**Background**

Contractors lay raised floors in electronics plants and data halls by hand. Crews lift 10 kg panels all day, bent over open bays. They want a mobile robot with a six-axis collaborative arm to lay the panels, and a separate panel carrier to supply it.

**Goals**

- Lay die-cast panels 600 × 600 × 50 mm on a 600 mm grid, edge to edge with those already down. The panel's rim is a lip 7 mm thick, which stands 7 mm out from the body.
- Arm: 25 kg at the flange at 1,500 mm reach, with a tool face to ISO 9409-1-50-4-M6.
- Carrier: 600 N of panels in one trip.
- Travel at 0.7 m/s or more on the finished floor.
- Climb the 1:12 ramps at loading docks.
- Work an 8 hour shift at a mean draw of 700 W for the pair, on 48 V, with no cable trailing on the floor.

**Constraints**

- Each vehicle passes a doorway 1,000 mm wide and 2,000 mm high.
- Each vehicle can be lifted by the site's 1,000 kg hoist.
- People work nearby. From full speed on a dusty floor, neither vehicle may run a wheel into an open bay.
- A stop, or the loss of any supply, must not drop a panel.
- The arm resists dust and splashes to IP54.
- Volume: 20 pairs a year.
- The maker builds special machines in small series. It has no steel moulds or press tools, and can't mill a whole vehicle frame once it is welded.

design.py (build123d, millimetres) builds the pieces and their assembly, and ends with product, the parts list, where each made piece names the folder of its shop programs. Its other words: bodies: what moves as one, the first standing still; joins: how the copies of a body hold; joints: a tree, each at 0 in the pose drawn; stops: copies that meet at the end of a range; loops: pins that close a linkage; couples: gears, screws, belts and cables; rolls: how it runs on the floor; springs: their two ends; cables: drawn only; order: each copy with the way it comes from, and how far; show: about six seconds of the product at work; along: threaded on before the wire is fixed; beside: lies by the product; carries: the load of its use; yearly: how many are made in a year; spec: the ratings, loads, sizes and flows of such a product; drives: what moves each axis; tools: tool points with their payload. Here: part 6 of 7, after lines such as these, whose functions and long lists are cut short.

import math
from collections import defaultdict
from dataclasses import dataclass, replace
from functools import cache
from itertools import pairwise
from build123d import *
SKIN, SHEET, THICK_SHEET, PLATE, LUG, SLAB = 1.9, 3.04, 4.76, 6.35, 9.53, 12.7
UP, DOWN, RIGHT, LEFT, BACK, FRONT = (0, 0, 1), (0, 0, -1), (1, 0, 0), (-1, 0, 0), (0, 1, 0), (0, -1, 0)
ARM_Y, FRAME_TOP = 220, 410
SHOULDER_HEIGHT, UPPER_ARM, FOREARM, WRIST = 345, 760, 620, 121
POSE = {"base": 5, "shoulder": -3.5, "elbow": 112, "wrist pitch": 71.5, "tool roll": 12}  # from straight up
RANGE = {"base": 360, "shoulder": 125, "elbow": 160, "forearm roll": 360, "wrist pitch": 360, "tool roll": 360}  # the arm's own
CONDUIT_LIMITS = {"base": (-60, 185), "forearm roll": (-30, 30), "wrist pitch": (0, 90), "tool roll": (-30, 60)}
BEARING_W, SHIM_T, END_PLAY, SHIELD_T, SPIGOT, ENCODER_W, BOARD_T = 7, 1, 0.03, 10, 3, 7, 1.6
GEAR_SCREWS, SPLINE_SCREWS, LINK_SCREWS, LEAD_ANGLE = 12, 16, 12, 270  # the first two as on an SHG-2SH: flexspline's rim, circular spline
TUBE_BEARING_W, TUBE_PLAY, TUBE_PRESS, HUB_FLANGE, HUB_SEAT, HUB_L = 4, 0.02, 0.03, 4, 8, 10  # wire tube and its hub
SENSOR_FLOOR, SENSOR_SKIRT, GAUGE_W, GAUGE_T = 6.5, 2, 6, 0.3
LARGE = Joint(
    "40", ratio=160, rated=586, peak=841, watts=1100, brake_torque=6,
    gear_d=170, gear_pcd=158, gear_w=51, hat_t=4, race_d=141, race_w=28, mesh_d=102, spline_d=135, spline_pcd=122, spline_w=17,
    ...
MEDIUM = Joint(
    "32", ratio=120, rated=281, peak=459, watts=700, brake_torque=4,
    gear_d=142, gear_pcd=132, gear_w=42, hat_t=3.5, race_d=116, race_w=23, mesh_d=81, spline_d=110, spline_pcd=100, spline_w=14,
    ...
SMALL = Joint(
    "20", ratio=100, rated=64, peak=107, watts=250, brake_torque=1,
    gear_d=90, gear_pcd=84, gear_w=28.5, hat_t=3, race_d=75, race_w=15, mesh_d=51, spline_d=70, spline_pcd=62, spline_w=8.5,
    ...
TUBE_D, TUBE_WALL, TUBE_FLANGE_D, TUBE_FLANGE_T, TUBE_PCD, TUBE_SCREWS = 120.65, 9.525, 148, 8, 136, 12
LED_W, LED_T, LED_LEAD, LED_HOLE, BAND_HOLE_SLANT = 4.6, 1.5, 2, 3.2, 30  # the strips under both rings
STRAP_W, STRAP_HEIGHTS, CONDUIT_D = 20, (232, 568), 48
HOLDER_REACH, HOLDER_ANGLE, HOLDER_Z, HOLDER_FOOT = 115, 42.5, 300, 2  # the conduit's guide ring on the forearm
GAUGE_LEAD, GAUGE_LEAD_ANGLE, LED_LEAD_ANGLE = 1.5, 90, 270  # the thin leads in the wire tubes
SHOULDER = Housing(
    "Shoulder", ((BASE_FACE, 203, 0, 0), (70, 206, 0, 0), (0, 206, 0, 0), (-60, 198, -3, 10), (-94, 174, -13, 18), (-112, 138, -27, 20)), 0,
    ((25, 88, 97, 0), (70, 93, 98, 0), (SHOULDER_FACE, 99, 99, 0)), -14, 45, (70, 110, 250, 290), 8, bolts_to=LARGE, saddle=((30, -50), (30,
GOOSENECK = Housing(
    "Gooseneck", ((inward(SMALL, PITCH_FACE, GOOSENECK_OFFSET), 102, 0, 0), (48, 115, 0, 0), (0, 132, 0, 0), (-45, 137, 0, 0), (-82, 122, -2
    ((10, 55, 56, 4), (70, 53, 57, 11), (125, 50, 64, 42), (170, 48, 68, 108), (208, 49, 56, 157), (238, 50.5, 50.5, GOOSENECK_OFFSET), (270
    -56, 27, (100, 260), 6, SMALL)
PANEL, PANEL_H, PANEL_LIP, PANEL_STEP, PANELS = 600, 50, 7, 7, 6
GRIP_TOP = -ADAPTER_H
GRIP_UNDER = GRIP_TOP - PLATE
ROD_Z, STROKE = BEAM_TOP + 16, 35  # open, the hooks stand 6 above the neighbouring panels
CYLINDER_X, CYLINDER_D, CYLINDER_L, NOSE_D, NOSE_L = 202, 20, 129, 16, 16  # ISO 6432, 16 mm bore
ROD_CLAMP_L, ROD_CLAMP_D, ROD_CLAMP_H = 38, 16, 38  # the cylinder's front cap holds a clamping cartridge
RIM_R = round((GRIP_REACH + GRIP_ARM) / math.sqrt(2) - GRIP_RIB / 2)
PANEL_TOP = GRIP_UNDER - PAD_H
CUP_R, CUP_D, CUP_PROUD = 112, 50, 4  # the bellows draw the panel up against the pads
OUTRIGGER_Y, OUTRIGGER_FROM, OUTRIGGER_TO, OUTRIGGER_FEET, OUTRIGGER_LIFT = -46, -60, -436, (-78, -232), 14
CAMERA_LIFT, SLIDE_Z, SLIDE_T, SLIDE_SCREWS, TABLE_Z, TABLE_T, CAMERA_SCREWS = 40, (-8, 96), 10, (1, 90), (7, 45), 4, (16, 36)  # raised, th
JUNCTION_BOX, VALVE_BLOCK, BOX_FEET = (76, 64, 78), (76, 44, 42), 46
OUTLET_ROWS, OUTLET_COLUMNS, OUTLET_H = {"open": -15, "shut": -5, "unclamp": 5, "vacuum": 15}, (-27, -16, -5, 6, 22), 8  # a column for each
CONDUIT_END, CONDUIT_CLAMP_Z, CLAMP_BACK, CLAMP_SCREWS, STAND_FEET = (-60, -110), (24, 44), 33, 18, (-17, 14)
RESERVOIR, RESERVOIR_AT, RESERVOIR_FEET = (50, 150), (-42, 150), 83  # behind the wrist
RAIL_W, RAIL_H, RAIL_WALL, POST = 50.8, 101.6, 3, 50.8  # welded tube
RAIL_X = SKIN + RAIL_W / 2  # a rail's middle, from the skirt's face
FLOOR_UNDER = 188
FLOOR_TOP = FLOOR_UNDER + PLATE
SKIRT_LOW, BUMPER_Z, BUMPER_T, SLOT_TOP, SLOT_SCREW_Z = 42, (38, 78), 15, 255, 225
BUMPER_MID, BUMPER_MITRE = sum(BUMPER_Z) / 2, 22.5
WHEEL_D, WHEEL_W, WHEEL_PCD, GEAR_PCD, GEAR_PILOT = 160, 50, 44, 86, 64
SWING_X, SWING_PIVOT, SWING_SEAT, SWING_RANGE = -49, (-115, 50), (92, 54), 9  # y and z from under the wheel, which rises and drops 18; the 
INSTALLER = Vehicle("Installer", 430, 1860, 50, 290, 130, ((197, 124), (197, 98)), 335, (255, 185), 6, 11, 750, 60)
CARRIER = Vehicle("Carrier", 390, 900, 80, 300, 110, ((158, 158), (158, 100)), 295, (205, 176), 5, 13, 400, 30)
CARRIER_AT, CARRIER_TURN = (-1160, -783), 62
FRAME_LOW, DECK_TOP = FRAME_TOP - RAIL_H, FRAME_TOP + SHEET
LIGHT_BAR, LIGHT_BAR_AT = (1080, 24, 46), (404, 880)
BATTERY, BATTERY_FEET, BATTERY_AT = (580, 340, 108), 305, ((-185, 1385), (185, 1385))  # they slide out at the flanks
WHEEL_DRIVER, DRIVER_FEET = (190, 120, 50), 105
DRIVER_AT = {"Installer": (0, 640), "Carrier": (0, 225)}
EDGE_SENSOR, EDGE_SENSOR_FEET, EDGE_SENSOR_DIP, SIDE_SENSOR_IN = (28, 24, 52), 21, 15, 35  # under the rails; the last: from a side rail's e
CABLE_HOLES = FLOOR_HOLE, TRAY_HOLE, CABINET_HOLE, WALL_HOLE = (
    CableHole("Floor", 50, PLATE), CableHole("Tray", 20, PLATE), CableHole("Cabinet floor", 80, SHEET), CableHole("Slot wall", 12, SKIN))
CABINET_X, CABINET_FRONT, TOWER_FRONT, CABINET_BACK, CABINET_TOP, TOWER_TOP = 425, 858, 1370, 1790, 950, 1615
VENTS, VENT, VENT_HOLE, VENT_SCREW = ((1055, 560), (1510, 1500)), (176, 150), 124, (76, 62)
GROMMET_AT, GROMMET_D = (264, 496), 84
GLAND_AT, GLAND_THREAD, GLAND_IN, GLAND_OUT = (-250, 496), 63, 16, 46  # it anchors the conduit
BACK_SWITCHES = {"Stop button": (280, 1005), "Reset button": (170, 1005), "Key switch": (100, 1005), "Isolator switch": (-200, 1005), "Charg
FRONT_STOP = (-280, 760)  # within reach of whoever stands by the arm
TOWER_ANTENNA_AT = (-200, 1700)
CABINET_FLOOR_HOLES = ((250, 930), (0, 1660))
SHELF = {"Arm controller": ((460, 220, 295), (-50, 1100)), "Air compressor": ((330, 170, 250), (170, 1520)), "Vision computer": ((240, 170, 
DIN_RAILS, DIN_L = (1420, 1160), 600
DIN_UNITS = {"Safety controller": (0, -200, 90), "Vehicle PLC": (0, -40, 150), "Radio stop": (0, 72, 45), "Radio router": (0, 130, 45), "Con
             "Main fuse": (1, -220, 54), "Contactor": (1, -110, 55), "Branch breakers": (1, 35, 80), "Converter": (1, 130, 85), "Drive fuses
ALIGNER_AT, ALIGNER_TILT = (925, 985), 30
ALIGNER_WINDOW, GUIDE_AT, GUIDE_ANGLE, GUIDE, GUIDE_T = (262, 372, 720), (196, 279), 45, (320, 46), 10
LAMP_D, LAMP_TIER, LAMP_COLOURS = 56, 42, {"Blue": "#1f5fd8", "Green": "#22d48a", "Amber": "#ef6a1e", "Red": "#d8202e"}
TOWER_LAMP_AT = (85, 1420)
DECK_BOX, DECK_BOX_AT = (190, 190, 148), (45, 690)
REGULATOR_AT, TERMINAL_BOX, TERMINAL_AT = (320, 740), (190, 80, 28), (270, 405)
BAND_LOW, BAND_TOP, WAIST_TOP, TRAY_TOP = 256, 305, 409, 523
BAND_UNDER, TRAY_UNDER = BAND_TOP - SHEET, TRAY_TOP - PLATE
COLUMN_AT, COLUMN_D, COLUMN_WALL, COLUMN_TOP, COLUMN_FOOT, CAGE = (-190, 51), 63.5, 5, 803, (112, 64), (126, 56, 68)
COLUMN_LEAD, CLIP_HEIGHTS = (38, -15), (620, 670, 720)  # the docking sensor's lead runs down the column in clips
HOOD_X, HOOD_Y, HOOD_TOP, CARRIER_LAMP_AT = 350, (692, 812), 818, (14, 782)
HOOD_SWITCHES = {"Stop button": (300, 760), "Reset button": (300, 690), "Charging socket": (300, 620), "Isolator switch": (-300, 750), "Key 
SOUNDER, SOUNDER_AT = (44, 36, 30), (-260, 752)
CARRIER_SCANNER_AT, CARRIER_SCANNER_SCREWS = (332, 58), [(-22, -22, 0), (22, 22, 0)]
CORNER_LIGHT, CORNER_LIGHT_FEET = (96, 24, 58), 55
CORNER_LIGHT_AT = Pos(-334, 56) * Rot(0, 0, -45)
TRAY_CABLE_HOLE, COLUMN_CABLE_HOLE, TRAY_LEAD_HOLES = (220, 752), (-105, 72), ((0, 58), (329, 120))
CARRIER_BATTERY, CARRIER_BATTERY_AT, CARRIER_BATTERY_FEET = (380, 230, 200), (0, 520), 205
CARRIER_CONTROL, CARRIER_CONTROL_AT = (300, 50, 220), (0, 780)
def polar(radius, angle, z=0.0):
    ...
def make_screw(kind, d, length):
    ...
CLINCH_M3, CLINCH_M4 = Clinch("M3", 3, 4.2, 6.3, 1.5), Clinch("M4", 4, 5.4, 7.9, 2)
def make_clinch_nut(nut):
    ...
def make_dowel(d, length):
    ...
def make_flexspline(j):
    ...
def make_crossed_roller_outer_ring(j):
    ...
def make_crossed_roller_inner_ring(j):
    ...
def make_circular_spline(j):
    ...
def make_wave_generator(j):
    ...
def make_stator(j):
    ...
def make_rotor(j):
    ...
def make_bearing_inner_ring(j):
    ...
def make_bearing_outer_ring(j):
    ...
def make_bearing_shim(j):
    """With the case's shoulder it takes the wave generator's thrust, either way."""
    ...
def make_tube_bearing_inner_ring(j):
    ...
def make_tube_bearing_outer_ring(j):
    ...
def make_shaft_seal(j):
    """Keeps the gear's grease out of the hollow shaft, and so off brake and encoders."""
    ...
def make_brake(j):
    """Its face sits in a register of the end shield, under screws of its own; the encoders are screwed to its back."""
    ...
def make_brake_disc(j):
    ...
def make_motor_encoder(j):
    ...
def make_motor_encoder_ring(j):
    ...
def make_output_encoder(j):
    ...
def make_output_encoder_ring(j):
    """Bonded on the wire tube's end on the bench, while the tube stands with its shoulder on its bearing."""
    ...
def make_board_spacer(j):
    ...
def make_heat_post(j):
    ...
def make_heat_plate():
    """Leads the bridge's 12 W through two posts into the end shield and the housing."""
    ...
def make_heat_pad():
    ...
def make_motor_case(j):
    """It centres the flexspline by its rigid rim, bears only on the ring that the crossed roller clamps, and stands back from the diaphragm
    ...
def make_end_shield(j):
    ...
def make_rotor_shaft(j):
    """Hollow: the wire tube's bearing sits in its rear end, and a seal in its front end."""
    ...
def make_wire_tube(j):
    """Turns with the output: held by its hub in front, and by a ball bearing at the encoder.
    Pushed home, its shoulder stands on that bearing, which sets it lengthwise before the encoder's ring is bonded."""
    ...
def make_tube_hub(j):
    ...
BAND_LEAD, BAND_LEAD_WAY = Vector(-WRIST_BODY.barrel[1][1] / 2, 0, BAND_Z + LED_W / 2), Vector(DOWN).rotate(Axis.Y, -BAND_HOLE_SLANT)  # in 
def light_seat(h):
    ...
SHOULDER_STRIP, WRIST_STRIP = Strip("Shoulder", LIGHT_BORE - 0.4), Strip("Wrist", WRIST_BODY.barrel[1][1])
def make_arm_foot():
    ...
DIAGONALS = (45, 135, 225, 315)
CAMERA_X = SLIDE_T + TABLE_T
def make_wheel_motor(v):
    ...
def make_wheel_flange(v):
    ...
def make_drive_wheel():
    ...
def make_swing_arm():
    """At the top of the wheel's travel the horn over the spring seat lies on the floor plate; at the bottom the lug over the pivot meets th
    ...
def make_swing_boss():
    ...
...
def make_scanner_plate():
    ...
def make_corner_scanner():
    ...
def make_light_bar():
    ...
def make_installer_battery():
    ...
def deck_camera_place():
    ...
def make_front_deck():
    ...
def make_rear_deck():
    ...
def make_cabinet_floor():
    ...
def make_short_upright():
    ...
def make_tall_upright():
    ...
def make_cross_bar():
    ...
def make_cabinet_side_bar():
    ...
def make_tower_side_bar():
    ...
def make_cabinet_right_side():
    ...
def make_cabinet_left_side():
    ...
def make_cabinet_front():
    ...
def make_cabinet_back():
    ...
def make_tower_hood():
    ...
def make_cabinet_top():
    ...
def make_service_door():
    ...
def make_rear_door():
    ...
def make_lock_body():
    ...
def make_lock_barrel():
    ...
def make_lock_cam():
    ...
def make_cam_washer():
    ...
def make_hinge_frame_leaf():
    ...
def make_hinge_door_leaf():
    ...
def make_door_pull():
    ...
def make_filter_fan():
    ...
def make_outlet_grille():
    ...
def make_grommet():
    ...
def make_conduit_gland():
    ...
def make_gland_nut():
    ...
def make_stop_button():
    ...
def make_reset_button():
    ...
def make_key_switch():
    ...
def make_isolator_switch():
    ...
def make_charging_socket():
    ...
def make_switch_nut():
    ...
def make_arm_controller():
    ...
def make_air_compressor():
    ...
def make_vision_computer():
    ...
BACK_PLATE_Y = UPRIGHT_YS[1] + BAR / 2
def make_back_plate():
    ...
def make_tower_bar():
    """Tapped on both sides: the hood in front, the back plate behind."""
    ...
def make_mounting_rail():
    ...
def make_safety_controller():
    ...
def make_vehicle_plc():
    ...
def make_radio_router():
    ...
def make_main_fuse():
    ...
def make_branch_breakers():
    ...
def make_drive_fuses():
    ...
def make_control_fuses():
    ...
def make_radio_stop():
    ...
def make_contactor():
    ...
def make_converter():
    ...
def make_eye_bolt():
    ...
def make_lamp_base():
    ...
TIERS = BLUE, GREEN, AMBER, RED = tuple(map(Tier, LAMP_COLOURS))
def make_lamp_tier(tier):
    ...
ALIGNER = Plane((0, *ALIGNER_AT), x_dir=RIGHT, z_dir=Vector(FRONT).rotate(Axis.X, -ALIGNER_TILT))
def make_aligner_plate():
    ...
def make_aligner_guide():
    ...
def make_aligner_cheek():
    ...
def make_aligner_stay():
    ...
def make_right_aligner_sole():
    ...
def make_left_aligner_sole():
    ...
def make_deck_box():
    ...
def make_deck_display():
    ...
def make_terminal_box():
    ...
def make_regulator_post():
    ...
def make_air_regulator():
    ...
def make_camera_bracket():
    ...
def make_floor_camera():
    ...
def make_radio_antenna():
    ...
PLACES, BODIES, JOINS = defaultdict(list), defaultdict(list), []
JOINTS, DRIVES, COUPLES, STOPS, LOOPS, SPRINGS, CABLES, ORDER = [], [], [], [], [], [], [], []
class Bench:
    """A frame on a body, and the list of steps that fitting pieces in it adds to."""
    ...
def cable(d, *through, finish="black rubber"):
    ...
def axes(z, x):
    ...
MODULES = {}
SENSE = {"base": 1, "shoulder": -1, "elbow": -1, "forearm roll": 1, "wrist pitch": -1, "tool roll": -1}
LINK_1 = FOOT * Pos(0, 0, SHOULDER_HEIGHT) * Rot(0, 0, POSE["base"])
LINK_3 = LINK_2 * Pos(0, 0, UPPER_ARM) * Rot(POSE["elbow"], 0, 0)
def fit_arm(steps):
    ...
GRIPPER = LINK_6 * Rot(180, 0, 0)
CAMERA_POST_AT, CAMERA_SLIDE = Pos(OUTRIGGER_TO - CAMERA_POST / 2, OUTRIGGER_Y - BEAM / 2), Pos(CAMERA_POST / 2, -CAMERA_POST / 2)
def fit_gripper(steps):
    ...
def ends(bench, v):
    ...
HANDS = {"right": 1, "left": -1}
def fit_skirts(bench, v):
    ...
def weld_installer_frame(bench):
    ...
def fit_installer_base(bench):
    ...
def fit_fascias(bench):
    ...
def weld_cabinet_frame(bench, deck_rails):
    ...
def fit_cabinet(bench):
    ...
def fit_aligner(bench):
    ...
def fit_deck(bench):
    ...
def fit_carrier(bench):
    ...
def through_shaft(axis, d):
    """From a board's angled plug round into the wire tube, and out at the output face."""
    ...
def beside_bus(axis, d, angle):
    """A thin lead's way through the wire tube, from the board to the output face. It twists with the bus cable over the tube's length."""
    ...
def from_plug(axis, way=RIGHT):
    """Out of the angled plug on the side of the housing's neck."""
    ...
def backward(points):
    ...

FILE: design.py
def wire_arm(root, tube, head, elbow, gooseneck, wrist):
    for axis, (module, output, j) in MODULES.items():
        r = j.board.plug_r
        cable(j.motor_lead, module.on(polar(j.lead_r, LEAD_ANGLE, j.stack_rear - j.winding), DOWN), module.on(polar(j.lead_r, LEAD_ANGLE, j.shield_back - 4), DOWN),
              module.on(polar(j.board.d / 2 - 6.5, LEAD_ANGLE, j.board_z), DOWN), finish="orange plastic")
        for angle, z in ((72, j.brake_back + j.brake_w / 2), (90, j.brake_back - ENCODER_W / 2), (108, j.encoder_back + ENCODER_W / 2)):
            cable(1.5, module.on(polar(j.brake_d / 2, angle, z), polar(1, angle)), module.on(polar(max(r, j.brake_d / 2 + 7), angle, j.board_z), DOWN), finish="grey plastic")
        cable(GAUGE_LEAD, module.on((-j.board.bore / 2 - 7, 7, j.board_z), (1, -0.5, 0.6)), *beside_bus(axis, GAUGE_LEAD, GAUGE_LEAD_ANGLE), output.on((0, j.tube_bore / 2 + 6, j.gear_top + HUB_L + 5), BACK),
              output.on((0, j.sensor_bore / 2 - GAUGE_T, j.sensor_floor + j.neck_l / 2), BACK), finish="grey plastic")
        # The torque-off cores leave the bus's jacket for plugs of their own: round the board's rim, and at the wire tube's mouth
        (x, y), rim, z = j.board.torque_off_at, j.board.d / 2 + 2.5, j.board_z + 5
        cable(1.5, module.on((r, j.cable / 2, j.board_z - 2.5 * j.cable), (0.3, 0.5, 1)), module.on(polar(rim, 16, j.board_z - 3), UP), module.on((x, -y, z), (-1, 0.7, 0)), finish="yellow plastic")
        if axis != "tool roll":
            cable(1.5, module.on((-j.cable / 2, 2, z)), module.on((-x, -y, z)), finish="yellow plastic")
    shoulder = Bench(LINK_1, "shoulder link", [])
    cable(LARGE.cable, *through_shaft("base", LARGE.cable), shoulder.on((0, 0, -60), UP), shoulder.on((60, 0, 0), RIGHT), *backward(through_shaft("shoulder", LARGE.cable)))
    cable(MEDIUM.cable, from_plug("shoulder"), root.on((92, 0, -60), (1, 0, 1)), root.on((150, 0, -25), RIGHT), head.on((105, 0, -36), LEFT), head.on((58, 28, -46)),
          head.on((27, 53, -76), DOWN), head.on((33, 32, -97), (0.4, -1, 0)), *backward([from_plug("elbow", BACK)]))
    cable(SMALL.cable, *through_shaft("elbow", SMALL.cable), elbow.on((110, 0, 0), LEFT), *backward([from_plug("forearm roll")]))
    middle = [gooseneck.on((x, 0, z)) for x, _, _, z in GOOSENECK.neck[:1:-1]]
    cable(SMALL.cable, *through_shaft("forearm roll", SMALL.cable), *middle, gooseneck.on((70, 0, -24)), *backward([from_plug("wrist pitch")]))
    cable(SMALL.cable, *through_shaft("wrist pitch", SMALL.cable), wrist.on((56, 0, -15), (-1, 0, -1.5)), wrist.on((42, 0, -35), (-1, 0, -1.5)), *backward([from_plug("tool roll")]))
    tool = Bench(GRIPPER, "tool", [])
    box, valves = (tool.moved(Rot(0, 0, angle) * Pos(RIM_R, 0, GRIP_TOP) * Rot(0, 0, 90)) for angle in DIAGONALS[:2])

    to_box = [tool.on((0, 0, -44), DOWN), tool.on((18, 4, -63), (1, 0.3, 0)), tool.on((132, 60, -63), (1, 0.5, 0)), tool.on((146, 76, -47), (0, 0.2, 1)),
              tool.on((136, 94, -28), (-0.6, 1, 0.3)), box.on((-10, JUNCTION_BOX[1] / 2, 22), FRONT)]
    module, _, j = MODULES["tool roll"]
    cable(LED_LEAD, *[wrist.on(BAND_LEAD + BAND_LEAD_WAY * k, BAND_LEAD_WAY) for k in (-LED_T, 13)], wrist.on((-41.5, 0, 25), DOWN), wrist.on((-40.5, 0, -36), DOWN), wrist.on((-20, -10, -60)),
          module.on((0, -3, j.board_z - BOARD_T), UP), *beside_bus("tool roll", LED_LEAD, LED_LEAD_ANGLE), *to_box, finish="white plastic")

    # The conduit carries the air hose, the junction box's cable and the camera's, with slack on the deck for J1 and over the elbow for J3
    base, forearm = Bench(Location(), "frame", []), Bench(LINK_3, "forearm", [])
    strap_y, lying = (TUBE_D + CONDUIT_D) / 2 + 4, DECK_TOP + CONDUIT_D / 2
    cable(CONDUIT_D, *[base.on((GLAND_AT[0], CABINET_FRONT + y, GLAND_AT[1]), FRONT) for y in (GLAND_IN, -GLAND_OUT)], base.on((-290, 690, lying + 32)), base.on((-385, 520, lying + 6)), base.on((-340, 330, lying)),
          base.on((-200, 325, lying)), base.on((-70, 425, lying + 25)), shoulder.on((60, 222, -200)), shoulder.on((190, 178, -60)), tube.on((0, 120, 120)),
          *[tube.on((0, strap_y, z), UP) for z in STRAP_HEIGHTS], tube.on((-15, 118, 700)), tube.on((-110, 92, 830)), tube.on((-205, -5, 866)), forearm.on((22, 112, 150)),
          forearm.on(polar(HOLDER_REACH, HOLDER_ANGLE, HOLDER_Z), (0.2, -0.05, 1)), forearm.on((113, 84, 500)), wrist.on((92, 74, -58)), wrist.on((24, 112, -14)),
          *[tool.on((*CONDUIT_END, z), DOWN) for z in CONDUIT_CLAMP_Z[::-1]])
    inlet = lambda x, y: tool.on((CONDUIT_END[0] + x, CONDUIT_END[1] + y, CONDUIT_CLAMP_Z[0]), DOWN)
    port = lambda side: valves.on((side * (VALVE_BLOCK[0] / 2 + 3), 0, VALVE_BLOCK[2] - 12), (-side, 0, 0))
    outlet = lambda x, y: valves.on((x, y, VALVE_BLOCK[2] + OUTLET_H), UP)
    cable(8, inlet(-6, -4), *map(tool.on, [(-96, -116, -4), (-138, -90, 8), (-150, -35, 23), (-160, 25, 22), (-178, 72, 0)]), port(1))
    cable(6, inlet(4, -8), *map(tool.on, [(-48, -144, 0), (-12, -158, 19), (50, -135, 32), (100, -50, 38), (92, 40, 34)]), box.on((0, JUNCTION_BOX[1] / 2 + 14, JUNCTION_BOX[2] - 18), FRONT))
    tank_side = (RESERVOIR_AT[0] - RESERVOIR[0] / 2, 104, GRIP_TOP + RESERVOIR[0] / 2 + 1)
    cable(6, valves.on((0, VALVE_BLOCK[1] / 2, tank_side[2] - GRIP_TOP), BACK), tool.on(tank_side, RIGHT), finish="clear")
    cable(4, box.on((JUNCTION_BOX[0] / 2, 0, 45), RIGHT), *map(tool.on, [(68, 204, 10), (0, 222, 24), (-66, 204, 2)]), port(-1))
    lift = tool.moved(CAMERA_POST_AT * CAMERA_SLIDE)
    along = lambda y, z: [tool.on((x, OUTRIGGER_Y + y, z)) for x in (-230, OUTRIGGER_TO + 132)]
    cable(6, inlet(-4, 6), tool.on((-92, -98, 2)), tool.on((-150, -72, 7)), *along(-5, 8), tool.on((OUTRIGGER_TO + 78, OUTRIGGER_Y - 14, 66)), lift.moved(body="camera").on((CAMERA_X + 16, 0, 70), LEFT))
    for side, z in ((-1, 28), (1, 50)):
        cable(4, outlet(OUTLET_COLUMNS[-1], 5 * side), tool.on((-152, 88, 36 + side * 3)), tool.on((-158, 0, 36 + side * 3)), *along(5, 8 + side * 2.5),
              tool.on((OUTRIGGER_TO + 30, OUTRIGGER_Y + 6, z)), lift.on((SLIDE_T / 2, 9, z), FRONT))
    socket = lambda x, z: box.on((x, JUNCTION_BOX[1] / 2, z), BACK)
    reed_way = lambda angles, z: [tool.on(polar(92, angle, z)) for angle in angles]
    cable(3, socket(20, 52), *reed_way((75, 105, 135, 165), 17), tool.on((-150, -14, 24)), *along(12, 5), tool.on((OUTRIGGER_TO + 30, OUTRIGGER_Y + 10, 12)), lift.on((SLIDE_T / 2, 9, 12), FRONT))
    for k, (x, z, angles) in enumerate(((-28, 70, ()), (28, 70, ()), (20, 70, (75, 105, 135, 160)), (-20, 70, (15, -15, -45, -70)))):
        cable(3, socket(x, z), *reed_way(angles, 23), *[tool.moved(Rot(0, 0, 90 * k)).on((CYLINDER_X - 90, 0, ROD_Z + 8.75 + rise), DOWN) for rise in (4, 0)])
    for k, (angle, column) in enumerate(zip(DIAGONALS, OUTLET_COLUMNS)):
        cylinder, top = tool.moved(Rot(0, 0, 90 * k)), ROD_Z + CYLINDER_D / 2
        turns = sorted(range(90 * k, 135, 45) if k < 2 else range(90 * k, 135, -45), key=lambda a: abs(a - 135))
        round_wrist = lambda radius, z, angles=turns: [tool.on(polar(radius, a, z)) for a in angles]
        to_cup = [a for a in turns if abs(a - 135) < abs(angle - 135) or a < angle and k > 1]
        for row, way in (("open", [*round_wrist(78, 47), cylinder.on((CYLINDER_X - ROD_CLAMP_L - 7, 0, top), DOWN)]),
                         ("shut", [*round_wrist(66, 44, turns[:-1]), cylinder.on((CYLINDER_X - CYLINDER_L + 7, 0, top + 14), DOWN), cylinder.on((CYLINDER_X - CYLINDER_L + 7, 0, top), DOWN)]),
                         ("unclamp", [*round_wrist(72, 37), cylinder.on((CYLINDER_X - (ROD_CLAMP_L + ROD_CLAMP_D) / 2, 0, ROD_Z + ROD_CLAMP_H - 7), RIGHT)]),
                         ("vacuum", [*round_wrist(72, 27, to_cup), *[tool.on(polar(CUP_R, angle, z), DOWN) for z in (0, GRIP_UNDER + 30)]])):
            cable(4, outlet(column, OUTLET_ROWS[row]), *way, finish="clear")

def shoulder_light_lead():
    """From the strip in through the cover, and down the base joint's wire tube."""
    crown = Bench(LINK_1 * axes(DOWN, RIGHT) * light_seat(SHOULDER), "shoulder link", [])
    module, _, j = MODULES["base"]
    return [*(crown.on((0, SHOULDER_STRIP.d / 2 - k, LED_W / 2), FRONT) for k in (0, 6)), crown.on((0, 20, -40)), *backward(beside_bus("base", LED_LEAD, LED_LEAD_ANGLE)), *(module.on((*LEAD_GLAND.at, j.board_z - drop), DOWN) for drop in (30, 70))]


def wire_wheels(bench, v):
    x, y = DRIVER_AT[v.name]
    for side, hand in HANDS.items():
        motor_end = bench.moved(body=f"{v.name.lower()} {side} swing").on((hand * (v.track + SWING_X - 120 - v.watts / 10), v.middle - 40, WHEEL_D / 2), BACK)
        cable(8, bench.on((x + hand * 12, y + WHEEL_DRIVER[1] / 2, FLOOR_TOP + 32), BACK), bench.on((hand * 12, v.middle - 95, FLOOR_UNDER), DOWN), bench.on((hand * 22, v.middle - 100, 130), (hand * 0.3, 0, -1)), motor_end)


def wire_edge_sensors(bench, v, k):
    """Chains the four sensors of one end, outside the casters' sweep, and returns their way up through the floor plate."""
    end, x, z, side = ends(bench, v)[k], v.caster[0], FLOOR_UNDER - RAIL_H - 30, 1 - 2 * k
    half, hole = EDGE_SENSOR[0] / 2, v.middle - 95
    for s in (-1, 1):
        cable(4, end.on((s * (v.half - RAIL_X), v.side_rail + SIDE_SENSOR_IN - half, z), FRONT), end.on((s * (v.half - 45), 82, z)), end.on((s * (v.half - 95), 38, z)), end.on((s * (x + half), RAIL_X, z), (-s, 0, 0)))
    cable(4, end.on((half - x, RAIL_X, z), RIGHT), end.on((x - half, RAIL_X, z), RIGHT))
    return [end.on((x - half, RAIL_X, z + 10), LEFT), end.on((70, 42, z + 12)), end.on((15, 110, 105)), bench.on((0, hole - side * 70, 165)), *(bench.on((0, hole - side * 19, level), UP) for level in (182, 225))]


def wire_bumper(bench, v, k):
    """The lead of one end's ribbon switch, in through skirt and bar, and its way up through the floor plate."""
    end, hole, side = ends(bench, v)[k], v.middle - 95, 1 - 2 * k
    return [*(end.on((0, y, BUMPER_MID), BACK) for y in (0, SKIN + LUG)), end.on((0, 50, 72)), end.on((4, 110, 105)), bench.on((side * 12, hole - side * 70, 158)),
            *(bench.on((side * 13, hole - side * 13, level), UP) for level in (182, 225))]


def wire_installer(bench):
    wire_wheels(bench, INSTALLER)
    front = BACK_PLATE_Y + SHEET + 60

    def terminal(name, top=False, shift=0):
        k, x, _ = DIN_UNITS[name]
        return bench.on((-x + shift, front, DIN_RAILS[k] + (50 if top else -50)), UP if top else DOWN)

    def wire(d, start, end, *between):
        cable(d, start, *map(bench.on, between), *backward([end]))

    on_back = lambda name: bench.on((-BACK_SWITCHES[name][0], CABINET_BACK - 44, BACK_SWITCHES[name][1]), FRONT)
    on_top = lambda name, x: bench.on((SHELF[name][1][0] + x, SHELF[name][1][1], DECK_TOP + SHELF[name][0][2]), UP)
    down_front = lambda x, y: [bench.on((250 + x, 930 + y, 460), DOWN), bench.on((250 + x, 930 + y, 340), DOWN)]
    driver = lambda x: bench.on((DRIVER_AT["Installer"][0] + x, DRIVER_AT["Installer"][1], FLOOR_TOP + WHEEL_DRIVER[2]), (1, 1, 0.5))
    over = lambda first, second, rise=0: ((first[1][0] + second[1][0]) / 2, front, DIN_RAILS[0] + 85 + rise)

    def link(d, first, second, rise=0):
        """Between two units of the upper rail, in a bow over their tops."""
        wire(d, first, second, over(first, second, rise))

    def to_driver(d, start, at, x, *between):
        cable(d, start, *map(bench.on, between), bench.on((250 + at[0], 1050 + at[1], 620)), *down_front(*at), bench.on((190 + at[0], 800, 278 + at[1] / 2)), *backward([driver(x)]))

    # Power
    for (x, y), s in zip(BATTERY_AT, (-1, 1)):
        cable(14, bench.on((s * 50, y + BATTERY[0] / 2 - 25, FLOOR_TOP + BATTERY[2]), UP), bench.on((s * 12, CABINET_FLOOR_HOLES[1][1], 420), UP), bench.on((100 + s * 12, 1640, 850)), *backward([on_back("Isolator switch")]))
    wire(14, on_back("Isolator switch"), terminal("Main fuse"), (212, 1570, 1008))
    wire(12, terminal("Main fuse", True), terminal("Contactor", True), (165, front, 1270))
    wire(12, terminal("Main fuse", True, -15), terminal("Branch breakers", True), (90, front + 20, 1320))
    wire(10, on_back("Charging socket"), terminal("Branch breakers", shift=26), (250, 1620, 990), (50, 1510, 1010))
    wire(8, terminal("Branch breakers"), on_top("Air compressor", 0))
    wire(8, terminal("Branch breakers", shift=-26), terminal("Converter", shift=5), (-93, front, 1072))
    wire(12, terminal("Contactor"), terminal("Contactor", shift=-65), (78, front, 1065))
    wire(12, terminal("Contactor", True, -65), terminal("Drive fuses", True), (-90, front + 30, 1325))
    wire(12, terminal("Drive fuses", shift=-13), on_top("Arm controller", 100), (-190, 1430, 890), (-20, 1220, 830))
    to_driver(12, terminal("Drive fuses", shift=13), (0, 0), 60, (-130, 1480, 930), (170, 1380, 800))
    wire(8, terminal("Converter", True), terminal("Control fuses", shift=38))
    for k, name in enumerate(("Radio router", "Radio stop", "Vehicle PLC", "Safety controller")):
        link(5, terminal("Control fuses", True, 30 - 18 * k), terminal(name, True, -14), 12 * k)
    fused = lambda k: terminal("Control fuses", shift=26 - 11 * k)
    behind_units = lambda x: [(x, 1540, 1290), (x, 1545, 1060)]
    wire(6, fused(0), on_top("Vision computer", 0), *behind_units(-190))
    wire(5, fused(1), on_top("Arm controller", -40), *behind_units(-202), (-170, 1400, 860))
    to_driver(5, fused(2), (16, -12), 30, *behind_units(-214), (-120, 1480, 880), (180, 1370, 780))

    # Stop circuit
    for k, name in enumerate(("Stop button", "Reset button", "Key switch")):
        wire(5, on_back(name), terminal("Safety controller", shift=42 - 7 * k), (-BACK_SWITCHES[name][0] + 40, 1660, 1040), (180 - 7 * k, 1590, 1260))
    wire(5, bench.on((FRONT_STOP[0], CABINET_FRONT + 44, FRONT_STOP[1]), BACK), terminal("Safety controller", shift=21), (-250, 1150, 820), (-20, 1500, 880), (150, 1560, 1250))
    link(4, terminal("Radio stop", True, 12), terminal("Safety controller", True, 12), 20)
    wire(4, terminal("Safety controller", shift=-42), terminal("Contactor", True, 15))
    wire(4, terminal("Safety controller", shift=-28), terminal("Contactor", True, -50), (115, front - 22, 1300))
    for k in (0, 1):
        cable(3, *wire_bumper(bench, INSTALLER, k), bench.on((130, 900 + 8 * k, 285)), *backward(down_front(14 + 8 * k, 6)),
              *map(bench.on, [(285 + 8 * k, 1060, 640), (268 + 8 * k, 1470, 860), (230 + 8 * k, 1630, 1250)]), *backward([terminal("Safety controller", shift=-17 - 5 * k)]))
    wire(5, bench.on((TOWER_ANTENNA_AT[0] + 3, TOWER_ANTENNA_AT[1], TOWER_TOP), DOWN), terminal("Radio stop", True), (-150, 1645, 1565), (-82, 1515, 1548))
    wire(5, terminal("Safety controller", True, 28), on_top("Arm controller", 40), (200, 1530, 1500), (120, 1550, 1100), (40, 1400, 860))
    to_driver(5, terminal("Safety controller", True, 40), (2, -18), 0, (235, 1535, 1505), (240, 1560, 1100), (235, 1400, 800))

    # Data
    link(6, terminal("Radio router", True, 14), terminal("Vehicle PLC", True, 20), 8)
    wire(6, terminal("Radio router", shift=-12), on_top("Vision computer", 50), *behind_units(-145))
    wire(6, terminal("Radio router", shift=12), on_top("Arm controller", -100), *behind_units(-120), (-130, 1400, 860))
    wire(5, bench.on((TOWER_ANTENNA_AT[0] - 3, TOWER_ANTENNA_AT[1], TOWER_TOP), DOWN), terminal("Radio router", True), (-175, 1640, 1560), (-135, 1510, 1540))
    to_driver(5, terminal("Vehicle PLC", shift=-50), (-13, -16), -30, *behind_units(-10), (190, 1380, 820))
    conduit_mouth = lambda x, z=-10: bench.on((GLAND_AT[0] + x, CABINET_FRONT + GLAND_IN, GLAND_AT[1] + z), BACK)
    wire(6, conduit_mouth(-10), on_top("Vision computer", -60), (-320, 975, 520), (-325, 1300, 580))
    wire(5, conduit_mouth(0), fused(3), (-312, 965, 540), (-335, 1250, 700), (-280, 1520, 950), *behind_units(-226)[::-1])
    wire(4, conduit_mouth(-12, 2), fused(6), (-322, 960, 560), (-345, 1250, 720), (-300, 1520, 950), *behind_units(-262)[::-1])
    wire(4, conduit_mouth(-8, 10), terminal("Vehicle PLC", shift=-30), (-305, 960, 580), (-320, 1250, 745), (-200, 1500, 900), *behind_units(10)[::-1])
    rise = lambda k: [(232 + 7 * k, 952, 340), (232 + 7 * k, 952, 470), (235 + 7 * k, 1060, 640), (215 + 7 * k, 1470, 860), (180 + 7 * k, 1620, 1250)]
    for k, place in enumerate(scanner_places()):
        (x, y, _), hole = place.position, INSTALLER.middle - 95
        side, end = math.copysign(1, x), math.copysign(1, hole - y)
        under = [(side * 150, y + end * 8, 172), (side * 100, y + end * 110, 174), (side * 30, hole - end * 90, 165), (side * 5, hole - end * 14, 182), (side * 5, hole - end * 14, 215), (120, 915, 265)]
        wire(5, bench.on((x - side * 51, y, 170), (-side, 0, 0)), terminal("Safety controller", shift=7 * k - 12), *under, *rise(k))
    for k, side in enumerate((-1, 1)):
        cable(4, *wire_edge_sensors(bench, INSTALLER, k), *map(bench.on, [(120, 915, 272), *rise(k - 2)]), *backward([terminal("Safety controller", shift=35 * side)]))
        wire(4, bench.on((side * (LIGHT_BAR_AT[0] - LIGHT_BAR[1] / 2), INSTALLER.middle, SLOT_SCREW_Z), (-side, 0, 0)), terminal("Vehicle PLC", shift=10 * side),
             (side * 345, INSTALLER.middle, SLOT_SCREW_Z), (side * 295, 940, 245), *rise(k + 4))
        wire(3, bench.on((side * (CABINET_X - 30), *VENTS[0]), (-side, 0, 0)), fused(4 + k), (side * 350, 1150, 640), (side * 300, 1480, 860), *behind_units(-238 - 12 * k)[::-1])
    lamp = (TOWER_LAMP_AT[0] - 2 * LAMP_TIER - 14, TOWER_LAMP_AT[1])
    wire(4, bench.on((*lamp, TOWER_TOP), DOWN), terminal("Vehicle PLC", True, -50), (*lamp, TOWER_TOP - 30))
    base, _, j = MODULES["base"]
    cable(10, on_top("Arm controller", 180), bench.on((190, 1020, 750)), *down_front(-20, 0), bench.on((150, 780, 285)), bench.on((44, 330, 280), FRONT), *(base.on((*BUS_GLAND.at, j.board_z - drop), UP) for drop in (70, 30)), base.on((j.board.plug_r, 0, j.board_z - BOARD_T), UP))
    cable(LED_LEAD, *shoulder_light_lead(), bench.on((30, 330, 272), BACK), bench.on((140, 780, 276)), *backward([on_top("Arm controller", 195), bench.on((200, 1010, 750)), *down_front(-28, -10)]), finish="white plastic")
    x, z = GROMMET_AT
    regulator = lambda y: (REGULATOR_AT[0] + 48, REGULATOR_AT[1] + y, DECK_TOP + 160)
    cable(10, on_top("Air compressor", 100), bench.on((300, 1300, 720)), bench.on((x + 10, CABINET_FRONT + 60, z), FRONT), bench.on((x + 10, CABINET_FRONT - 15, z), FRONT), bench.on((330, 822, 530)), bench.on(regulator(44), FRONT))
    cable(10, bench.on(regulator(-44), FRONT), bench.on((290, 650, 560)), bench.on((235, 670, 480)), bench.on((255, 760, 430)), bench.on((x - 10, CABINET_FRONT - 25, z - 8), BACK), bench.on((x - 10, CABINET_FRONT + 40, z - 8), BACK),
          bench.on((100, 930, z - 6), LEFT), bench.on((GLAND_AT[0] + 70, 930, z), LEFT), *backward([conduit_mouth(8, 2)]))
    cable(8, bench.on((DECK_BOX_AT[0] + DECK_BOX[0] / 2, DECK_BOX_AT[1] + 50, DECK_TOP + 50), RIGHT), bench.on((215, 780, 470)), bench.on((x, CABINET_FRONT - 15, z + 12), BACK), bench.on((x, CABINET_FRONT + 60, z + 12), BACK),
          bench.on((240, 1300, 800)), bench.on((-20, 1560, 1150)), *backward([terminal("Vehicle PLC", shift=50)]))
    cable(5, bench.moved(deck_camera_place()).on((-45, -10, 17), LEFT), bench.on((300, 110, 440)), bench.on((262, 260, DECK_TOP + 4)), bench.on((TERMINAL_AT[0], TERMINAL_AT[1] - TERMINAL_BOX[1] / 2, DECK_TOP + 14), BACK), finish="white plastic")
    cable(6, bench.on((TERMINAL_AT[0] - 20, TERMINAL_AT[1] + TERMINAL_BOX[1] / 2, DECK_TOP + 14), BACK), bench.on((245, 640, DECK_TOP + 5)), bench.on((268, 780, 445)),
          *(bench.on((x + 6, CABINET_FRONT + y, z - 15), BACK) for y in (-15, 40)), bench.on((290, 1250, 560)), bench.on((-20, 1380, 600)), *backward([on_top("Vision computer", 90)]))
    cable(6, bench.on((TERMINAL_AT[0] - 60, TERMINAL_AT[1] + TERMINAL_BOX[1] / 2, DECK_TOP + 14), BACK), bench.on((195, 580, DECK_TOP + 8)), bench.on((DECK_BOX_AT[0] + DECK_BOX[0] / 2, DECK_BOX_AT[1] - 50, DECK_TOP + 30), LEFT))


def wire_carrier(bench):
    wire_wheels(bench, CARRIER)
    hole_x, hole_y = TRAY_CABLE_HOLE
    control = lambda z, side=1, y=0: bench.on((side * CARRIER_CONTROL[0] / 2, CARRIER_CONTROL_AT[1] + y, TRAY_TOP + z), (side, 0, 0))
    on_back = lambda name: bench.on((-HOOD_SWITCHES[name][0], HOOD_Y[1] - 44, HOOD_SWITCHES[name][1]), FRONT)
    down = lambda y: [bench.on((hole_x, hole_y + y, TRAY_TOP), DOWN), bench.on((hole_x - 5, hole_y + y - 10, 450), (0, -0.5, -1))]
    top = FLOOR_TOP + CARRIER_BATTERY[2]
    cable(10, on_back("Isolator switch"), bench.on((270, 722, 690), (-0.3, 0, -1)), *down(-6), bench.on((150, CARRIER_BATTERY_AT[1] + CARRIER_BATTERY[1] / 2, top - 30), FRONT))
    cable(10, on_back("Isolator switch"), bench.on((255, 726, 735), LEFT), *backward([control(190)]))
    cable(10, control(150), *down(6), bench.on((222, 600, 400)), bench.on((205, 330, 330)), bench.on((60, DRIVER_AT["Carrier"][1], FLOOR_TOP + WHEEL_DRIVER[2]), DOWN))
    for d, name, z, side in ((4, "Stop button", 200, -1), (4, "Reset button", 160, -1), (8, "Charging socket", 100, -1), (4, "Key switch", 130, 1)):
        cable(d, on_back(name), bench.on((side * 255, 735, TRAY_TOP + z), (-side, 0, 0)), *backward([control(z, side)]))
    cable(4, bench.on((*SOUNDER_AT, HOOD_TOP), DOWN), bench.on((-190, 770, 780)), *backward([control(212, -1)]))
    lamp = (CARRIER_LAMP_AT[0] + 2 * LAMP_TIER + 14, CARRIER_LAMP_AT[1])
    cable(4, bench.on((*lamp, HOOD_TOP), DOWN), bench.on((*lamp, TRAY_TOP + CARRIER_CONTROL[2]), DOWN))

    def up(k):
        x, y, _ = polar(17, 30 * k)
        return [bench.on((hole_x + x, 690, 440)), *(bench.on((hole_x + x, hole_y + y, z), UP) for z in (TRAY_UNDER - 15, TRAY_TOP + 15)), *backward([control(60 + 8 * k, y=10)])]

    for k, end in enumerate(ends(bench, CARRIER)):
        inward = lambda s: [end.on((s * 252, 138, 282)), end.on((s * 220, 190, 284)), end.on((s * 212, 250, 345)), *([] if k else [bench.on((s * 205, 420, 440))])]
        cable(4, end.on((CARRIER_SCANNER_AT[0] - 45, CARRIER_SCANNER_AT[1] + 45, 284), (-1, 1, 0)), *inward(1), *up(k))
        cable(4, end.moved(CORNER_LIGHT_AT).on((0, 8, FLOOR_TOP + CORNER_LIGHT[2]), UP), end.on((-305, 88, 280)), *inward(-1), *up(k + 2))
        cable(4, *wire_edge_sensors(bench, CARRIER, k), bench.on((40, 365, 380)), bench.on((150, 450, 445)), *up(k + 6))
        cable(3, *wire_bumper(bench, CARRIER, k), bench.on((52, 362, 380)), bench.on((160, 450, 438)), *up(k + 9))
    (antenna_x, antenna_y), panel_sensor = TRAY_LEAD_HOLES
    for k, (x, y) in ((4, (antenna_x - 2, antenna_y)), (11, (antenna_x + 2, antenna_y)), (5, panel_sensor)):
        cable(3, bench.on((x, y, TRAY_TOP), DOWN), bench.on((x, y, TRAY_UNDER - 12), DOWN), bench.on((0.6 * x, 135, 470)), bench.on((190, 420, 465)), *up(k))
    x, y = COLUMN_AT
    cable(6, bench.on((x + 38, y - 4, COLUMN_TOP + 40), RIGHT), bench.on((x + 76, y - 4, COLUMN_TOP + 5), DOWN),
          *[bench.on((x + COLUMN_LEAD[0], y + COLUMN_LEAD[1], z), DOWN) for z in (CLIP_HEIGHTS[-1] + 6, CLIP_HEIGHTS[0] - 6)], bench.on((-114, 60, 570)),
          bench.on((*COLUMN_CABLE_HOLE, TRAY_TOP), DOWN), bench.on((-100, 110, 470)), bench.on((60, 400, 470)), *up(8))


def arm_at(*angles):
    """The six axes' angles from straight up, as turns from the pose drawn."""
    for axis, angle in zip(RANGE, angles):
        low, high = CONDUIT_LIMITS.get(axis, (-RANGE[axis], RANGE[axis]))
        assert low <= angle <= high, axis
    return {axis: round((angle - POSE.get(axis, 0)) * SENSE[axis], 2) for axis, angle in zip(RANGE, angles)}


def at_aligner(gap):
    """The pose that holds the pads so far off the middle of a panel whose body has slid down into the guides."""
    vee = GUIDE_AT[1] - GUIDE_AT[0] + GUIDE[1] / 2 * math.sqrt(2)
    middle = vee + (PANEL / 2 - PANEL_STEP) * math.sqrt(2)
    _, y, z = ALIGNER.from_local_coords((0, middle, PANEL_H + gap - PANEL_TOP + WRIST)) - Vector(0, ARM_Y, FRAME_TOP + SHOULDER_HEIGHT)
    elbow = math.acos((y**2 + z**2 - UPPER_ARM**2 - FOREARM**2) / (2 * UPPER_ARM * FOREARM))
    shoulder = math.atan2(y, z) - math.atan2(FOREARM * math.sin(elbow), UPPER_ARM + FOREARM * math.cos(elbow))
    return 180, math.degrees(shoulder), math.degrees(elbow), 0, 90 + ALIGNER_TILT - math.degrees(shoulder + elbow), 45


ALIGNER_STAND_OFF = 350  # from here a held panel's corners swing past the plate and its guides
BEFORE_ALIGNER, ON_ALIGNER = at_aligner(ALIGNER_STAND_OFF), at_aligner(0)
ABOVE_BAY, OVER_BAY = (0, 78.5, 88, 0, 13.5, 0), (0, 84.5, 82, 0, 13.5, 0)


def hooks(stroke):
    return {f"piston {k}": stroke for k in (1, 2, 3, 4)}


installer = Bench(Location(), "frame", ORDER)
deck_rails = weld_installer_frame(installer)
weld_cabinet_frame(installer, deck_rails)
fit_installer_base(installer)
fit_cabinet(installer)
fit_aligner(installer)
fit_deck(installer)
fit_fascias(installer)
fit_skirts(installer, INSTALLER)
wire_arm(*fit_arm(ORDER))
fit_gripper(ORDER)
wire_installer(installer)
carrier = Bench(Pos(*CARRIER_AT) * Rot(0, 0, CARRIER_TURN), "frame", ORDER)
fit_carrier(carrier)
wire_carrier(carrier)


if __name__ == "__main__":
    assembly = Compound(children=[
        PLACES["Installer floor plate"][0] * make_floor_plate(INSTALLER),  # Installer floor plate-1
        *[place * make_end_rail(INSTALLER) for place in PLACES["Installer end rail"]],  # Installer end rail
        *[place * make_side_rail(INSTALLER) for place in PLACES["Installer side rail"]],  # Installer side rail
        *[place * make_end_bumper_bar(INSTALLER) for place in PLACES["Installer end bumper bar"]],  # Installer end bumper bar
        *[place * make_side_bumper_bar(INSTALLER) for place in PLACES["Installer side bumper bar"]],  # Installer side bumper bar
        *[place * make_arm_post() for place in PLACES["Arm post"]],  # Arm post
        *[place * make_short_post() for place in PLACES["Short post"]],  # Short post
        *[place * make_deck_cross_rail() for place in PLACES["Deck cross rail"]],  # Deck cross rail
        *[place * make_deck_side_rail() for place in PLACES["Deck side rail"]],  # Deck side rail
        *[place * make_lifting_boss() for place in PLACES["Lifting boss"]],  # Lifting boss
        PLACES["Arm plate"][0] * make_arm_plate(),  # Arm plate-1
        *[place * make_deck_end_rail() for place in PLACES["Deck end rail"]],  # Deck end rail
        *[place * make_short_upright() for place in PLACES["Short upright"]],  # Short upright
        *[place * make_tall_upright() for place in PLACES["Tall upright"]],  # Tall upright
        *[place * make_cabinet_side_bar() for place in PLACES["Cabinet side bar"]],  # Cabinet side bar
        *[place * make_tower_side_bar() for place in PLACES["Tower side bar"]],  # Tower side bar
        *[place * make_cross_bar() for place in PLACES["Cross bar"]],  # Cross bar
        *[place * make_tower_bar() for place in PLACES["Tower bar"]],  # Tower bar
        *[place * make_caster_plate() for place in PLACES["Caster plate"]],  # Caster plate
        *[place * make_caster_fork() for place in PLACES["Caster fork"]],  # Caster fork
        *[place * make_caster_wheel() for place in PLACES["Caster wheel"]],  # Caster wheel
        *[place * make_screw("Cap", 8, 12) for place in PLACES["Cap screw M8x12, thread lock"]],  # Cap screw M8x12, thread lock
        *[place * make_swing_arm() for place in PLACES["Swing arm"]],  # Swing arm
        *[place * make_swing_boss() for place in PLACES["Swing boss"]],  # Swing boss
        *[place * make_spring_seat() for place in PLACES["Spring seat"]],  # Spring seat
        *[place * make_spring_guide() for place in PLACES["Spring guide"]],  # Spring guide
        *[place * make_screw("Sunk", 8, 20) for place in PLACES["Sunk screw M8x20"]],  # Sunk screw M8x20
        *[place * make_swing_bush() for place in PLACES["Swing bush"]],  # Swing bush
        *[place * make_wheel_motor(INSTALLER) for place in PLACES["Installer wheel motor"]],  # Installer wheel motor
        *[place * make_wheel_flange(INSTALLER) for place in PLACES["Installer wheel flange"]],  # Installer wheel flange
        *[place * make_drive_wheel() for place in PLACES["Drive wheel"]],  # Drive wheel
        *[place * make_screw("Cap", 6, 20) for place in PLACES["Cap screw M6x20, thread lock"]],  # Cap screw M6x20, thread lock
        *[place * make_swing_yoke() for place in PLACES["Swing yoke"]],  # Swing yoke
        *[place * make_yoke_cheek() for place in PLACES["Yoke cheek"]],  # Yoke cheek
        *[place * make_swing_pin() for place in PLACES["Swing pin"]],  # Swing pin
        *[place * make_pin_washer() for place in PLACES["Pin washer"]],  # Pin washer
        *[place * make_screw("Cap", 8, 16) for place in PLACES["Cap screw M8x16, thread lock"]],  # Cap screw M8x16, thread lock
        *[place * make_spring(INSTALLER) for place in PLACES["Installer spring"]],  # Installer spring
        *[place * make_cable_grommet(FLOOR_HOLE) for place in PLACES["Floor grommet"]],  # Floor grommet
        *[place * make_edge_sensor() for place in PLACES["Edge sensor"]],  # Edge sensor
        *[place * make_screw("Cap", 4, 8) for place in PLACES["Cap screw M4x8, thread lock"]],  # Cap screw M4x8, thread lock
        *[place * make_wheel_driver() for place in PLACES["Wheel driver"]],  # Wheel driver
        *[place * make_screw("Cap", 5, 8) for place in PLACES["Cap screw M5x8, thread lock"]],  # Cap screw M5x8, thread lock
        *[place * make_installer_battery() for place in PLACES["Installer battery"]],  # Installer battery
        *[place * make_installer_end_slot_wall() for place in PLACES["Installer end slot wall"]],  # Installer end slot wall
        *[place * make_screw("Button", 5, 8) for place in PLACES["Button screw M5x8"]],  # Button screw M5x8
        *[place * make_installer_side_slot_wall() for place in PLACES["Installer side slot wall"]],  # Installer side slot wall
        *[place * make_cable_grommet(WALL_HOLE) for place in PLACES["Slot wall grommet"]],  # Slot wall grommet
        *[place * make_light_bar() for place in PLACES["Light bar"]],  # Light bar
        *[place * make_screw("Cap", 4, 8) for place in PLACES["Cap screw M4x8"]],  # Cap screw M4x8
        *[place * make_corner_scanner() for place in PLACES["Corner scanner"]],  # Corner scanner
        *[place * make_scanner_plate() for place in PLACES["Scanner plate"]],  # Scanner plate
        *[place * make_screw("Cap", 3, 10) for place in PLACES["Cap screw M3x10"]],  # Cap screw M3x10
        PLACES["Cabinet floor"][0] * make_cabinet_floor(),  # Cabinet floor-1
        *[place * make_cable_grommet(CABINET_HOLE) for place in PLACES["Cabinet floor grommet"]],  # Cabinet floor grommet
        PLACES["Arm controller"][0] * make_arm_controller(),  # Arm controller-1
        PLACES["Air compressor"][0] * make_air_compressor(),  # Air compressor-1
        PLACES["Vision computer"][0] * make_vision_computer(),  # Vision computer-1
        PLACES["Back plate"][0] * make_back_plate(),  # Back plate-1
        *[place * make_mounting_rail() for place in PLACES["Mounting rail"]],  # Mounting rail
        PLACES["Safety controller"][0] * make_safety_controller(),  # Safety controller-1
        PLACES["Vehicle PLC"][0] * make_vehicle_plc(),  # Vehicle PLC-1
        PLACES["Radio stop"][0] * make_radio_stop(),  # Radio stop-1
        PLACES["Radio router"][0] * make_radio_router(),  # Radio router-1
        PLACES["Control fuses"][0] * make_control_fuses(),  # Control fuses-1
        PLACES["Main fuse"][0] * make_main_fuse(),  # Main fuse-1
        *[place * make_contactor() for place in PLACES["Contactor"]],  # Contactor
        PLACES["Branch breakers"][0] * make_branch_breakers(),  # Branch breakers-1
        PLACES["Converter"][0] * make_converter(),  # Converter-1
        PLACES["Drive fuses"][0] * make_drive_fuses(),  # Drive fuses-1
        PLACES["Cabinet right side"][0] * make_cabinet_right_side(),  # Cabinet right side-1
        *[place * make_clinch_nut(CLINCH_M4) for place in PLACES["Clinch nut M4"]],  # Clinch nut M4
        *[place * make_clinch_nut(CLINCH_M3) for place in PLACES["Clinch nut M3"]],  # Clinch nut M3
        *[place * make_filter_fan() for place in PLACES["Filter fan"]],  # Filter fan
        *[place * make_screw("Button", 4, 12) for place in PLACES["Button screw M4x12"]],  # Button screw M4x12
        *[place * make_outlet_grille() for place in PLACES["Outlet grille"]],  # Outlet grille
        PLACES["Cabinet left side"][0] * make_cabinet_left_side(),  # Cabinet left side-1
        PLACES["Service door"][0] * make_service_door(),  # Service door-1
        PLACES["Door pull"][0] * make_door_pull(),  # Door pull-1
        *[place * make_hinge_frame_leaf() for place in PLACES["Hinge frame leaf"]],  # Hinge frame leaf
        *[place * make_hinge_door_leaf() for place in PLACES["Hinge door leaf"]],  # Hinge door leaf
        *[place * make_screw("Button", 3, 6) for place in PLACES["Button screw M3x6"]],  # Button screw M3x6
        *[place * make_screw("Button", 3, 8) for place in PLACES["Button screw M3x8"]],  # Button screw M3x8
        PLACES["Cabinet front"][0] * make_cabinet_front(),  # Cabinet front-1
        *[place * make_stop_button() for place in PLACES["Stop button"]],  # Stop button
        *[place * make_switch_nut() for place in PLACES["Switch nut"]],  # Switch nut
        PLACES["Conduit gland"][0] * make_conduit_gland(),  # Conduit gland-1
        PLACES["Gland nut"][0] * make_gland_nut(),  # Gland nut-1
        PLACES["Grommet"][0] * make_grommet(),  # Grommet-1
        PLACES["Cabinet top"][0] * make_cabinet_top(),  # Cabinet top-1
        *[place * make_screw("Button", 5, 12) for place in PLACES["Button screw M5x12"]],  # Button screw M5x12
        PLACES["Tower hood"][0] * make_tower_hood(),  # Tower hood-1
        *[place * make_lamp_base() for place in PLACES["Lamp base"]],  # Lamp base
        *[place * make_lamp_tier(BLUE) for place in PLACES["Blue lamp tier"]],  # Blue lamp tier
        *[place * make_lamp_tier(GREEN) for place in PLACES["Green lamp tier"]],  # Green lamp tier
        *[place * make_lamp_tier(AMBER) for place in PLACES["Amber lamp tier"]],  # Amber lamp tier
        *[place * make_lamp_tier(RED) for place in PLACES["Red lamp tier"]],  # Red lamp tier
        *[place * make_radio_antenna() for place in PLACES["Radio antenna"]],  # Radio antenna
        PLACES["Cabinet back"][0] * make_cabinet_back(),  # Cabinet back-1
        *[place * make_reset_button() for place in PLACES["Reset button"]],  # Reset button
        *[place * make_key_switch() for place in PLACES["Key switch"]],  # Key switch
        *[place * make_isolator_switch() for place in PLACES["Isolator switch"]],  # Isolator switch
        *[place * make_charging_socket() for place in PLACES["Charging socket"]],  # Charging socket
        PLACES["Rear door"][0] * make_rear_door(),  # Rear door-1
        PLACES["Lock body"][0] * make_lock_body(),  # Lock body-1
        PLACES["Lock barrel"][0] * make_lock_barrel(),  # Lock barrel-1
        PLACES["Lock cam"][0] * make_lock_cam(),  # Lock cam-1
        PLACES["Cam washer"][0] * make_cam_washer(),  # Cam washer-1
        *[place * make_eye_bolt() for place in PLACES["Eye bolt"]],  # Eye bolt
        PLACES["Aligner plate"][0] * make_aligner_plate(),  # Aligner plate-1
        *[place * make_aligner_guide() for place in PLACES["Aligner guide"]],  # Aligner guide
        *[place * make_screw("Button", 5, 16) for place in PLACES["Button screw M5x16"]],  # Button screw M5x16
        *[place * make_aligner_cheek() for place in PLACES["Aligner cheek"]],  # Aligner cheek
        *[place * make_aligner_stay() for place in PLACES["Aligner stay"]],  # Aligner stay
        *[place * make_screw("Sunk", 5, 16) for place in PLACES["Sunk screw M5x16, thread lock"]],  # Sunk screw M5x16, thread lock
        PLACES["Right aligner sole"][0] * make_right_aligner_sole(),  # Right aligner sole-1
        *[place * make_screw("Sunk", 6, 20) for place in PLACES["Sunk screw M6x20, thread lock"]],  # Sunk screw M6x20, thread lock
        *[place * make_screw("Cap", 6, 14) for place in PLACES["Cap screw M6x14, thread lock"]],  # Cap screw M6x14, thread lock
        PLACES["Left aligner sole"][0] * make_left_aligner_sole(),  # Left aligner sole-1
        *[place * make_pad_shim() for place in PLACES["Pad shim"]],  # Pad shim
        PLACES["Arm pad"][0] * make_arm_pad(),  # Arm pad-1
        PLACES["Gland plate"][0] * make_gland_plate(),  # Gland plate-1
        PLACES["Bus gland"][0] * make_arm_gland(BUS_GLAND),  # Bus gland-1
        PLACES["Bus gland nut"][0] * make_arm_gland_nut(BUS_GLAND),  # Bus gland nut-1
        PLACES["Lead gland"][0] * make_arm_gland(LEAD_GLAND),  # Lead gland-1
        PLACES["Lead gland nut"][0] * make_arm_gland_nut(LEAD_GLAND),  # Lead gland nut-1
        *[place * make_screw("Cap", 12, 30) for place in PLACES["Cap screw M12x30, thread lock"]],  # Cap screw M12x30, thread lock
        PLACES["Front deck"][0] * make_front_deck(),  # Front deck-1
        PLACES["Rear deck"][0] * make_rear_deck(),  # Rear deck-1
        PLACES["Deck box"][0] * make_deck_box(),  # Deck box-1
        PLACES["Deck display"][0] * make_deck_display(),  # Deck display-1
        *[place * make_screw("Cap", 5, 8) for place in PLACES["Cap screw M5x8"]],  # Cap screw M5x8
        PLACES["Terminal box"][0] * make_terminal_box(),  # Terminal box-1
        PLACES["Regulator post"][0] * make_regulator_post(),  # Regulator post-1
        *[place * make_screw("Cap", 5, 12) for place in PLACES["Cap screw M5x12, thread lock"]],  # Cap screw M5x12, thread lock
        PLACES["Air regulator"][0] * make_air_regulator(),  # Air regulator-1
        *[place * make_screw("Cap", 4, 12) for place in PLACES["Cap screw M4x12, thread lock"]],  # Cap screw M4x12, thread lock
        PLACES["Camera bracket"][0] * make_camera_bracket(),  # Camera bracket-1
        *[place * make_screw("Button", 4, 6) for place in PLACES["Button screw M4x6"]],  # Button screw M4x6
        PLACES["Floor camera"][0] * make_floor_camera(),  # Floor camera-1

        *[place * make_end_fascia() for place in PLACES["End fascia"]],  # End fascia
        *[place * make_side_fascia() for place in PLACES["Side fascia"]],  # Side fascia
        *[place * make_end_skirt(INSTALLER) for place in PLACES["Installer end skirt"]],  # Installer end skirt
        *[place * make_right_corner_cover() for place in PLACES["Right corner cover"]],  # Right corner cover
        *[place * make_left_corner_cover() for place in PLACES["Left corner cover"]],  # Left corner cover
        *[place * make_side_skirt(INSTALLER) for place in PLACES["Installer side skirt"]],  # Installer side skirt
        *[place * make_bumper_switch(INSTALLER) for place in PLACES["Installer bumper switch"]],  # Installer bumper switch
        *[place * make_end_bumper(INSTALLER) for place in PLACES["Installer end bumper"]],  # Installer end bumper
        *[place * make_bumper_return() for place in PLACES["Bumper return"]],  # Bumper return
        *[place * make_corner_bumper(INSTALLER) for place in PLACES["Installer corner bumper"]],  # Installer corner bumper
        *[place * make_side_bumper(INSTALLER) for place in PLACES["Installer side bumper"]],  # Installer side bumper
        *[place * make_dowel(8, 20) for place in PLACES["Dowel 8x20"]],  # Dowel 8x20
        PLACES["Arm foot"][0] * make_arm_foot(),  # Arm foot-1
        *[place * make_motor_case(LARGE) for place in PLACES["Motor case 40"]],  # Motor case 40
        *[place * make_stator(LARGE) for place in PLACES["Stator 40"]],  # Stator 40
        *[place * make_rotor_shaft(LARGE) for place in PLACES["Rotor shaft 40"]],  # Rotor shaft 40
        *[place * make_rotor(LARGE) for place in PLACES["Rotor 40"]],  # Rotor 40
        *[place * make_bearing_inner_ring(LARGE) for place in PLACES["Bearing inner ring 40"]],  # Bearing inner ring 40
        *[place * make_bearing_outer_ring(LARGE) for place in PLACES["Bearing outer ring 40"]],  # Bearing outer ring 40
        *[place * make_bearing_shim(LARGE) for place in PLACES["Bearing shim 40"]],  # Bearing shim 40
        *[place * make_end_shield(LARGE) for place in PLACES["End shield 40"]],  # End shield 40
        *[place * make_screw("Cap", 4, 16) for place in PLACES["Cap screw M4x16, thread lock"]],  # Cap screw M4x16, thread lock
        *[place * make_flexspline(LARGE) for place in PLACES["Flexspline 40"]],  # Flexspline 40
        *[place * make_wave_generator(LARGE) for place in PLACES["Wave generator 40"]],  # Wave generator 40
        *[place * make_crossed_roller_outer_ring(LARGE) for place in PLACES["Crossed roller outer ring 40"]],  # Crossed roller outer ring 40
        *[place * make_crossed_roller_inner_ring(LARGE) for place in PLACES["Crossed roller inner ring 40"]],  # Crossed roller inner ring 40
        *[place * make_circular_spline(LARGE) for place in PLACES["Circular spline 40"]],  # Circular spline 40
        *[place * make_brake(LARGE) for place in PLACES["Brake 40"]],  # Brake 40
        *[place * make_brake_disc(LARGE) for place in PLACES["Brake disc 40"]],  # Brake disc 40
        *[place * make_screw("Cap", 3, 30) for place in PLACES["Cap screw M3x30, thread lock"]],  # Cap screw M3x30, thread lock
        *[place * make_tube_bearing_inner_ring(LARGE) for place in PLACES["Tube bearing inner ring 40"]],  # Tube bearing inner ring 40
        *[place * make_tube_bearing_outer_ring(LARGE) for place in PLACES["Tube bearing outer ring 40"]],  # Tube bearing outer ring 40
        *[place * make_shaft_seal(LARGE) for place in PLACES["Shaft seal 40"]],  # Shaft seal 40
        *[place * make_motor_encoder(LARGE) for place in PLACES["Motor encoder 40"]],  # Motor encoder 40
        *[place * make_motor_encoder_ring(LARGE) for place in PLACES["Motor encoder ring 40"]],  # Motor encoder ring 40
        *[place * make_wire_tube(LARGE) for place in PLACES["Wire tube 40"]],  # Wire tube 40
        *[place * make_tube_hub(LARGE) for place in PLACES["Tube hub 40"]],  # Tube hub 40
        *[place * make_output_encoder(LARGE) for place in PLACES["Output encoder 40"]],  # Output encoder 40
        *[place * make_output_encoder_ring(LARGE) for place in PLACES["Output encoder ring 40"]],  # Output encoder ring 40
        *[place * make_screw("Cap", 3, 20) for place in PLACES["Cap screw M3x20, thread lock"]],  # Cap screw M3x20, thread lock
        *[place * make_board_spacer(LARGE) for place in PLACES["Board spacer 40"]],  # Board spacer 40
        *[place * make_heat_post(LARGE) for place in PLACES["Heat post 40"]],  # Heat post 40
        *[place * make_heat_plate() for place in PLACES["Heat plate"]],  # Heat plate
        *[place * make_heat_pad() for place in PLACES["Heat pad"]],  # Heat pad
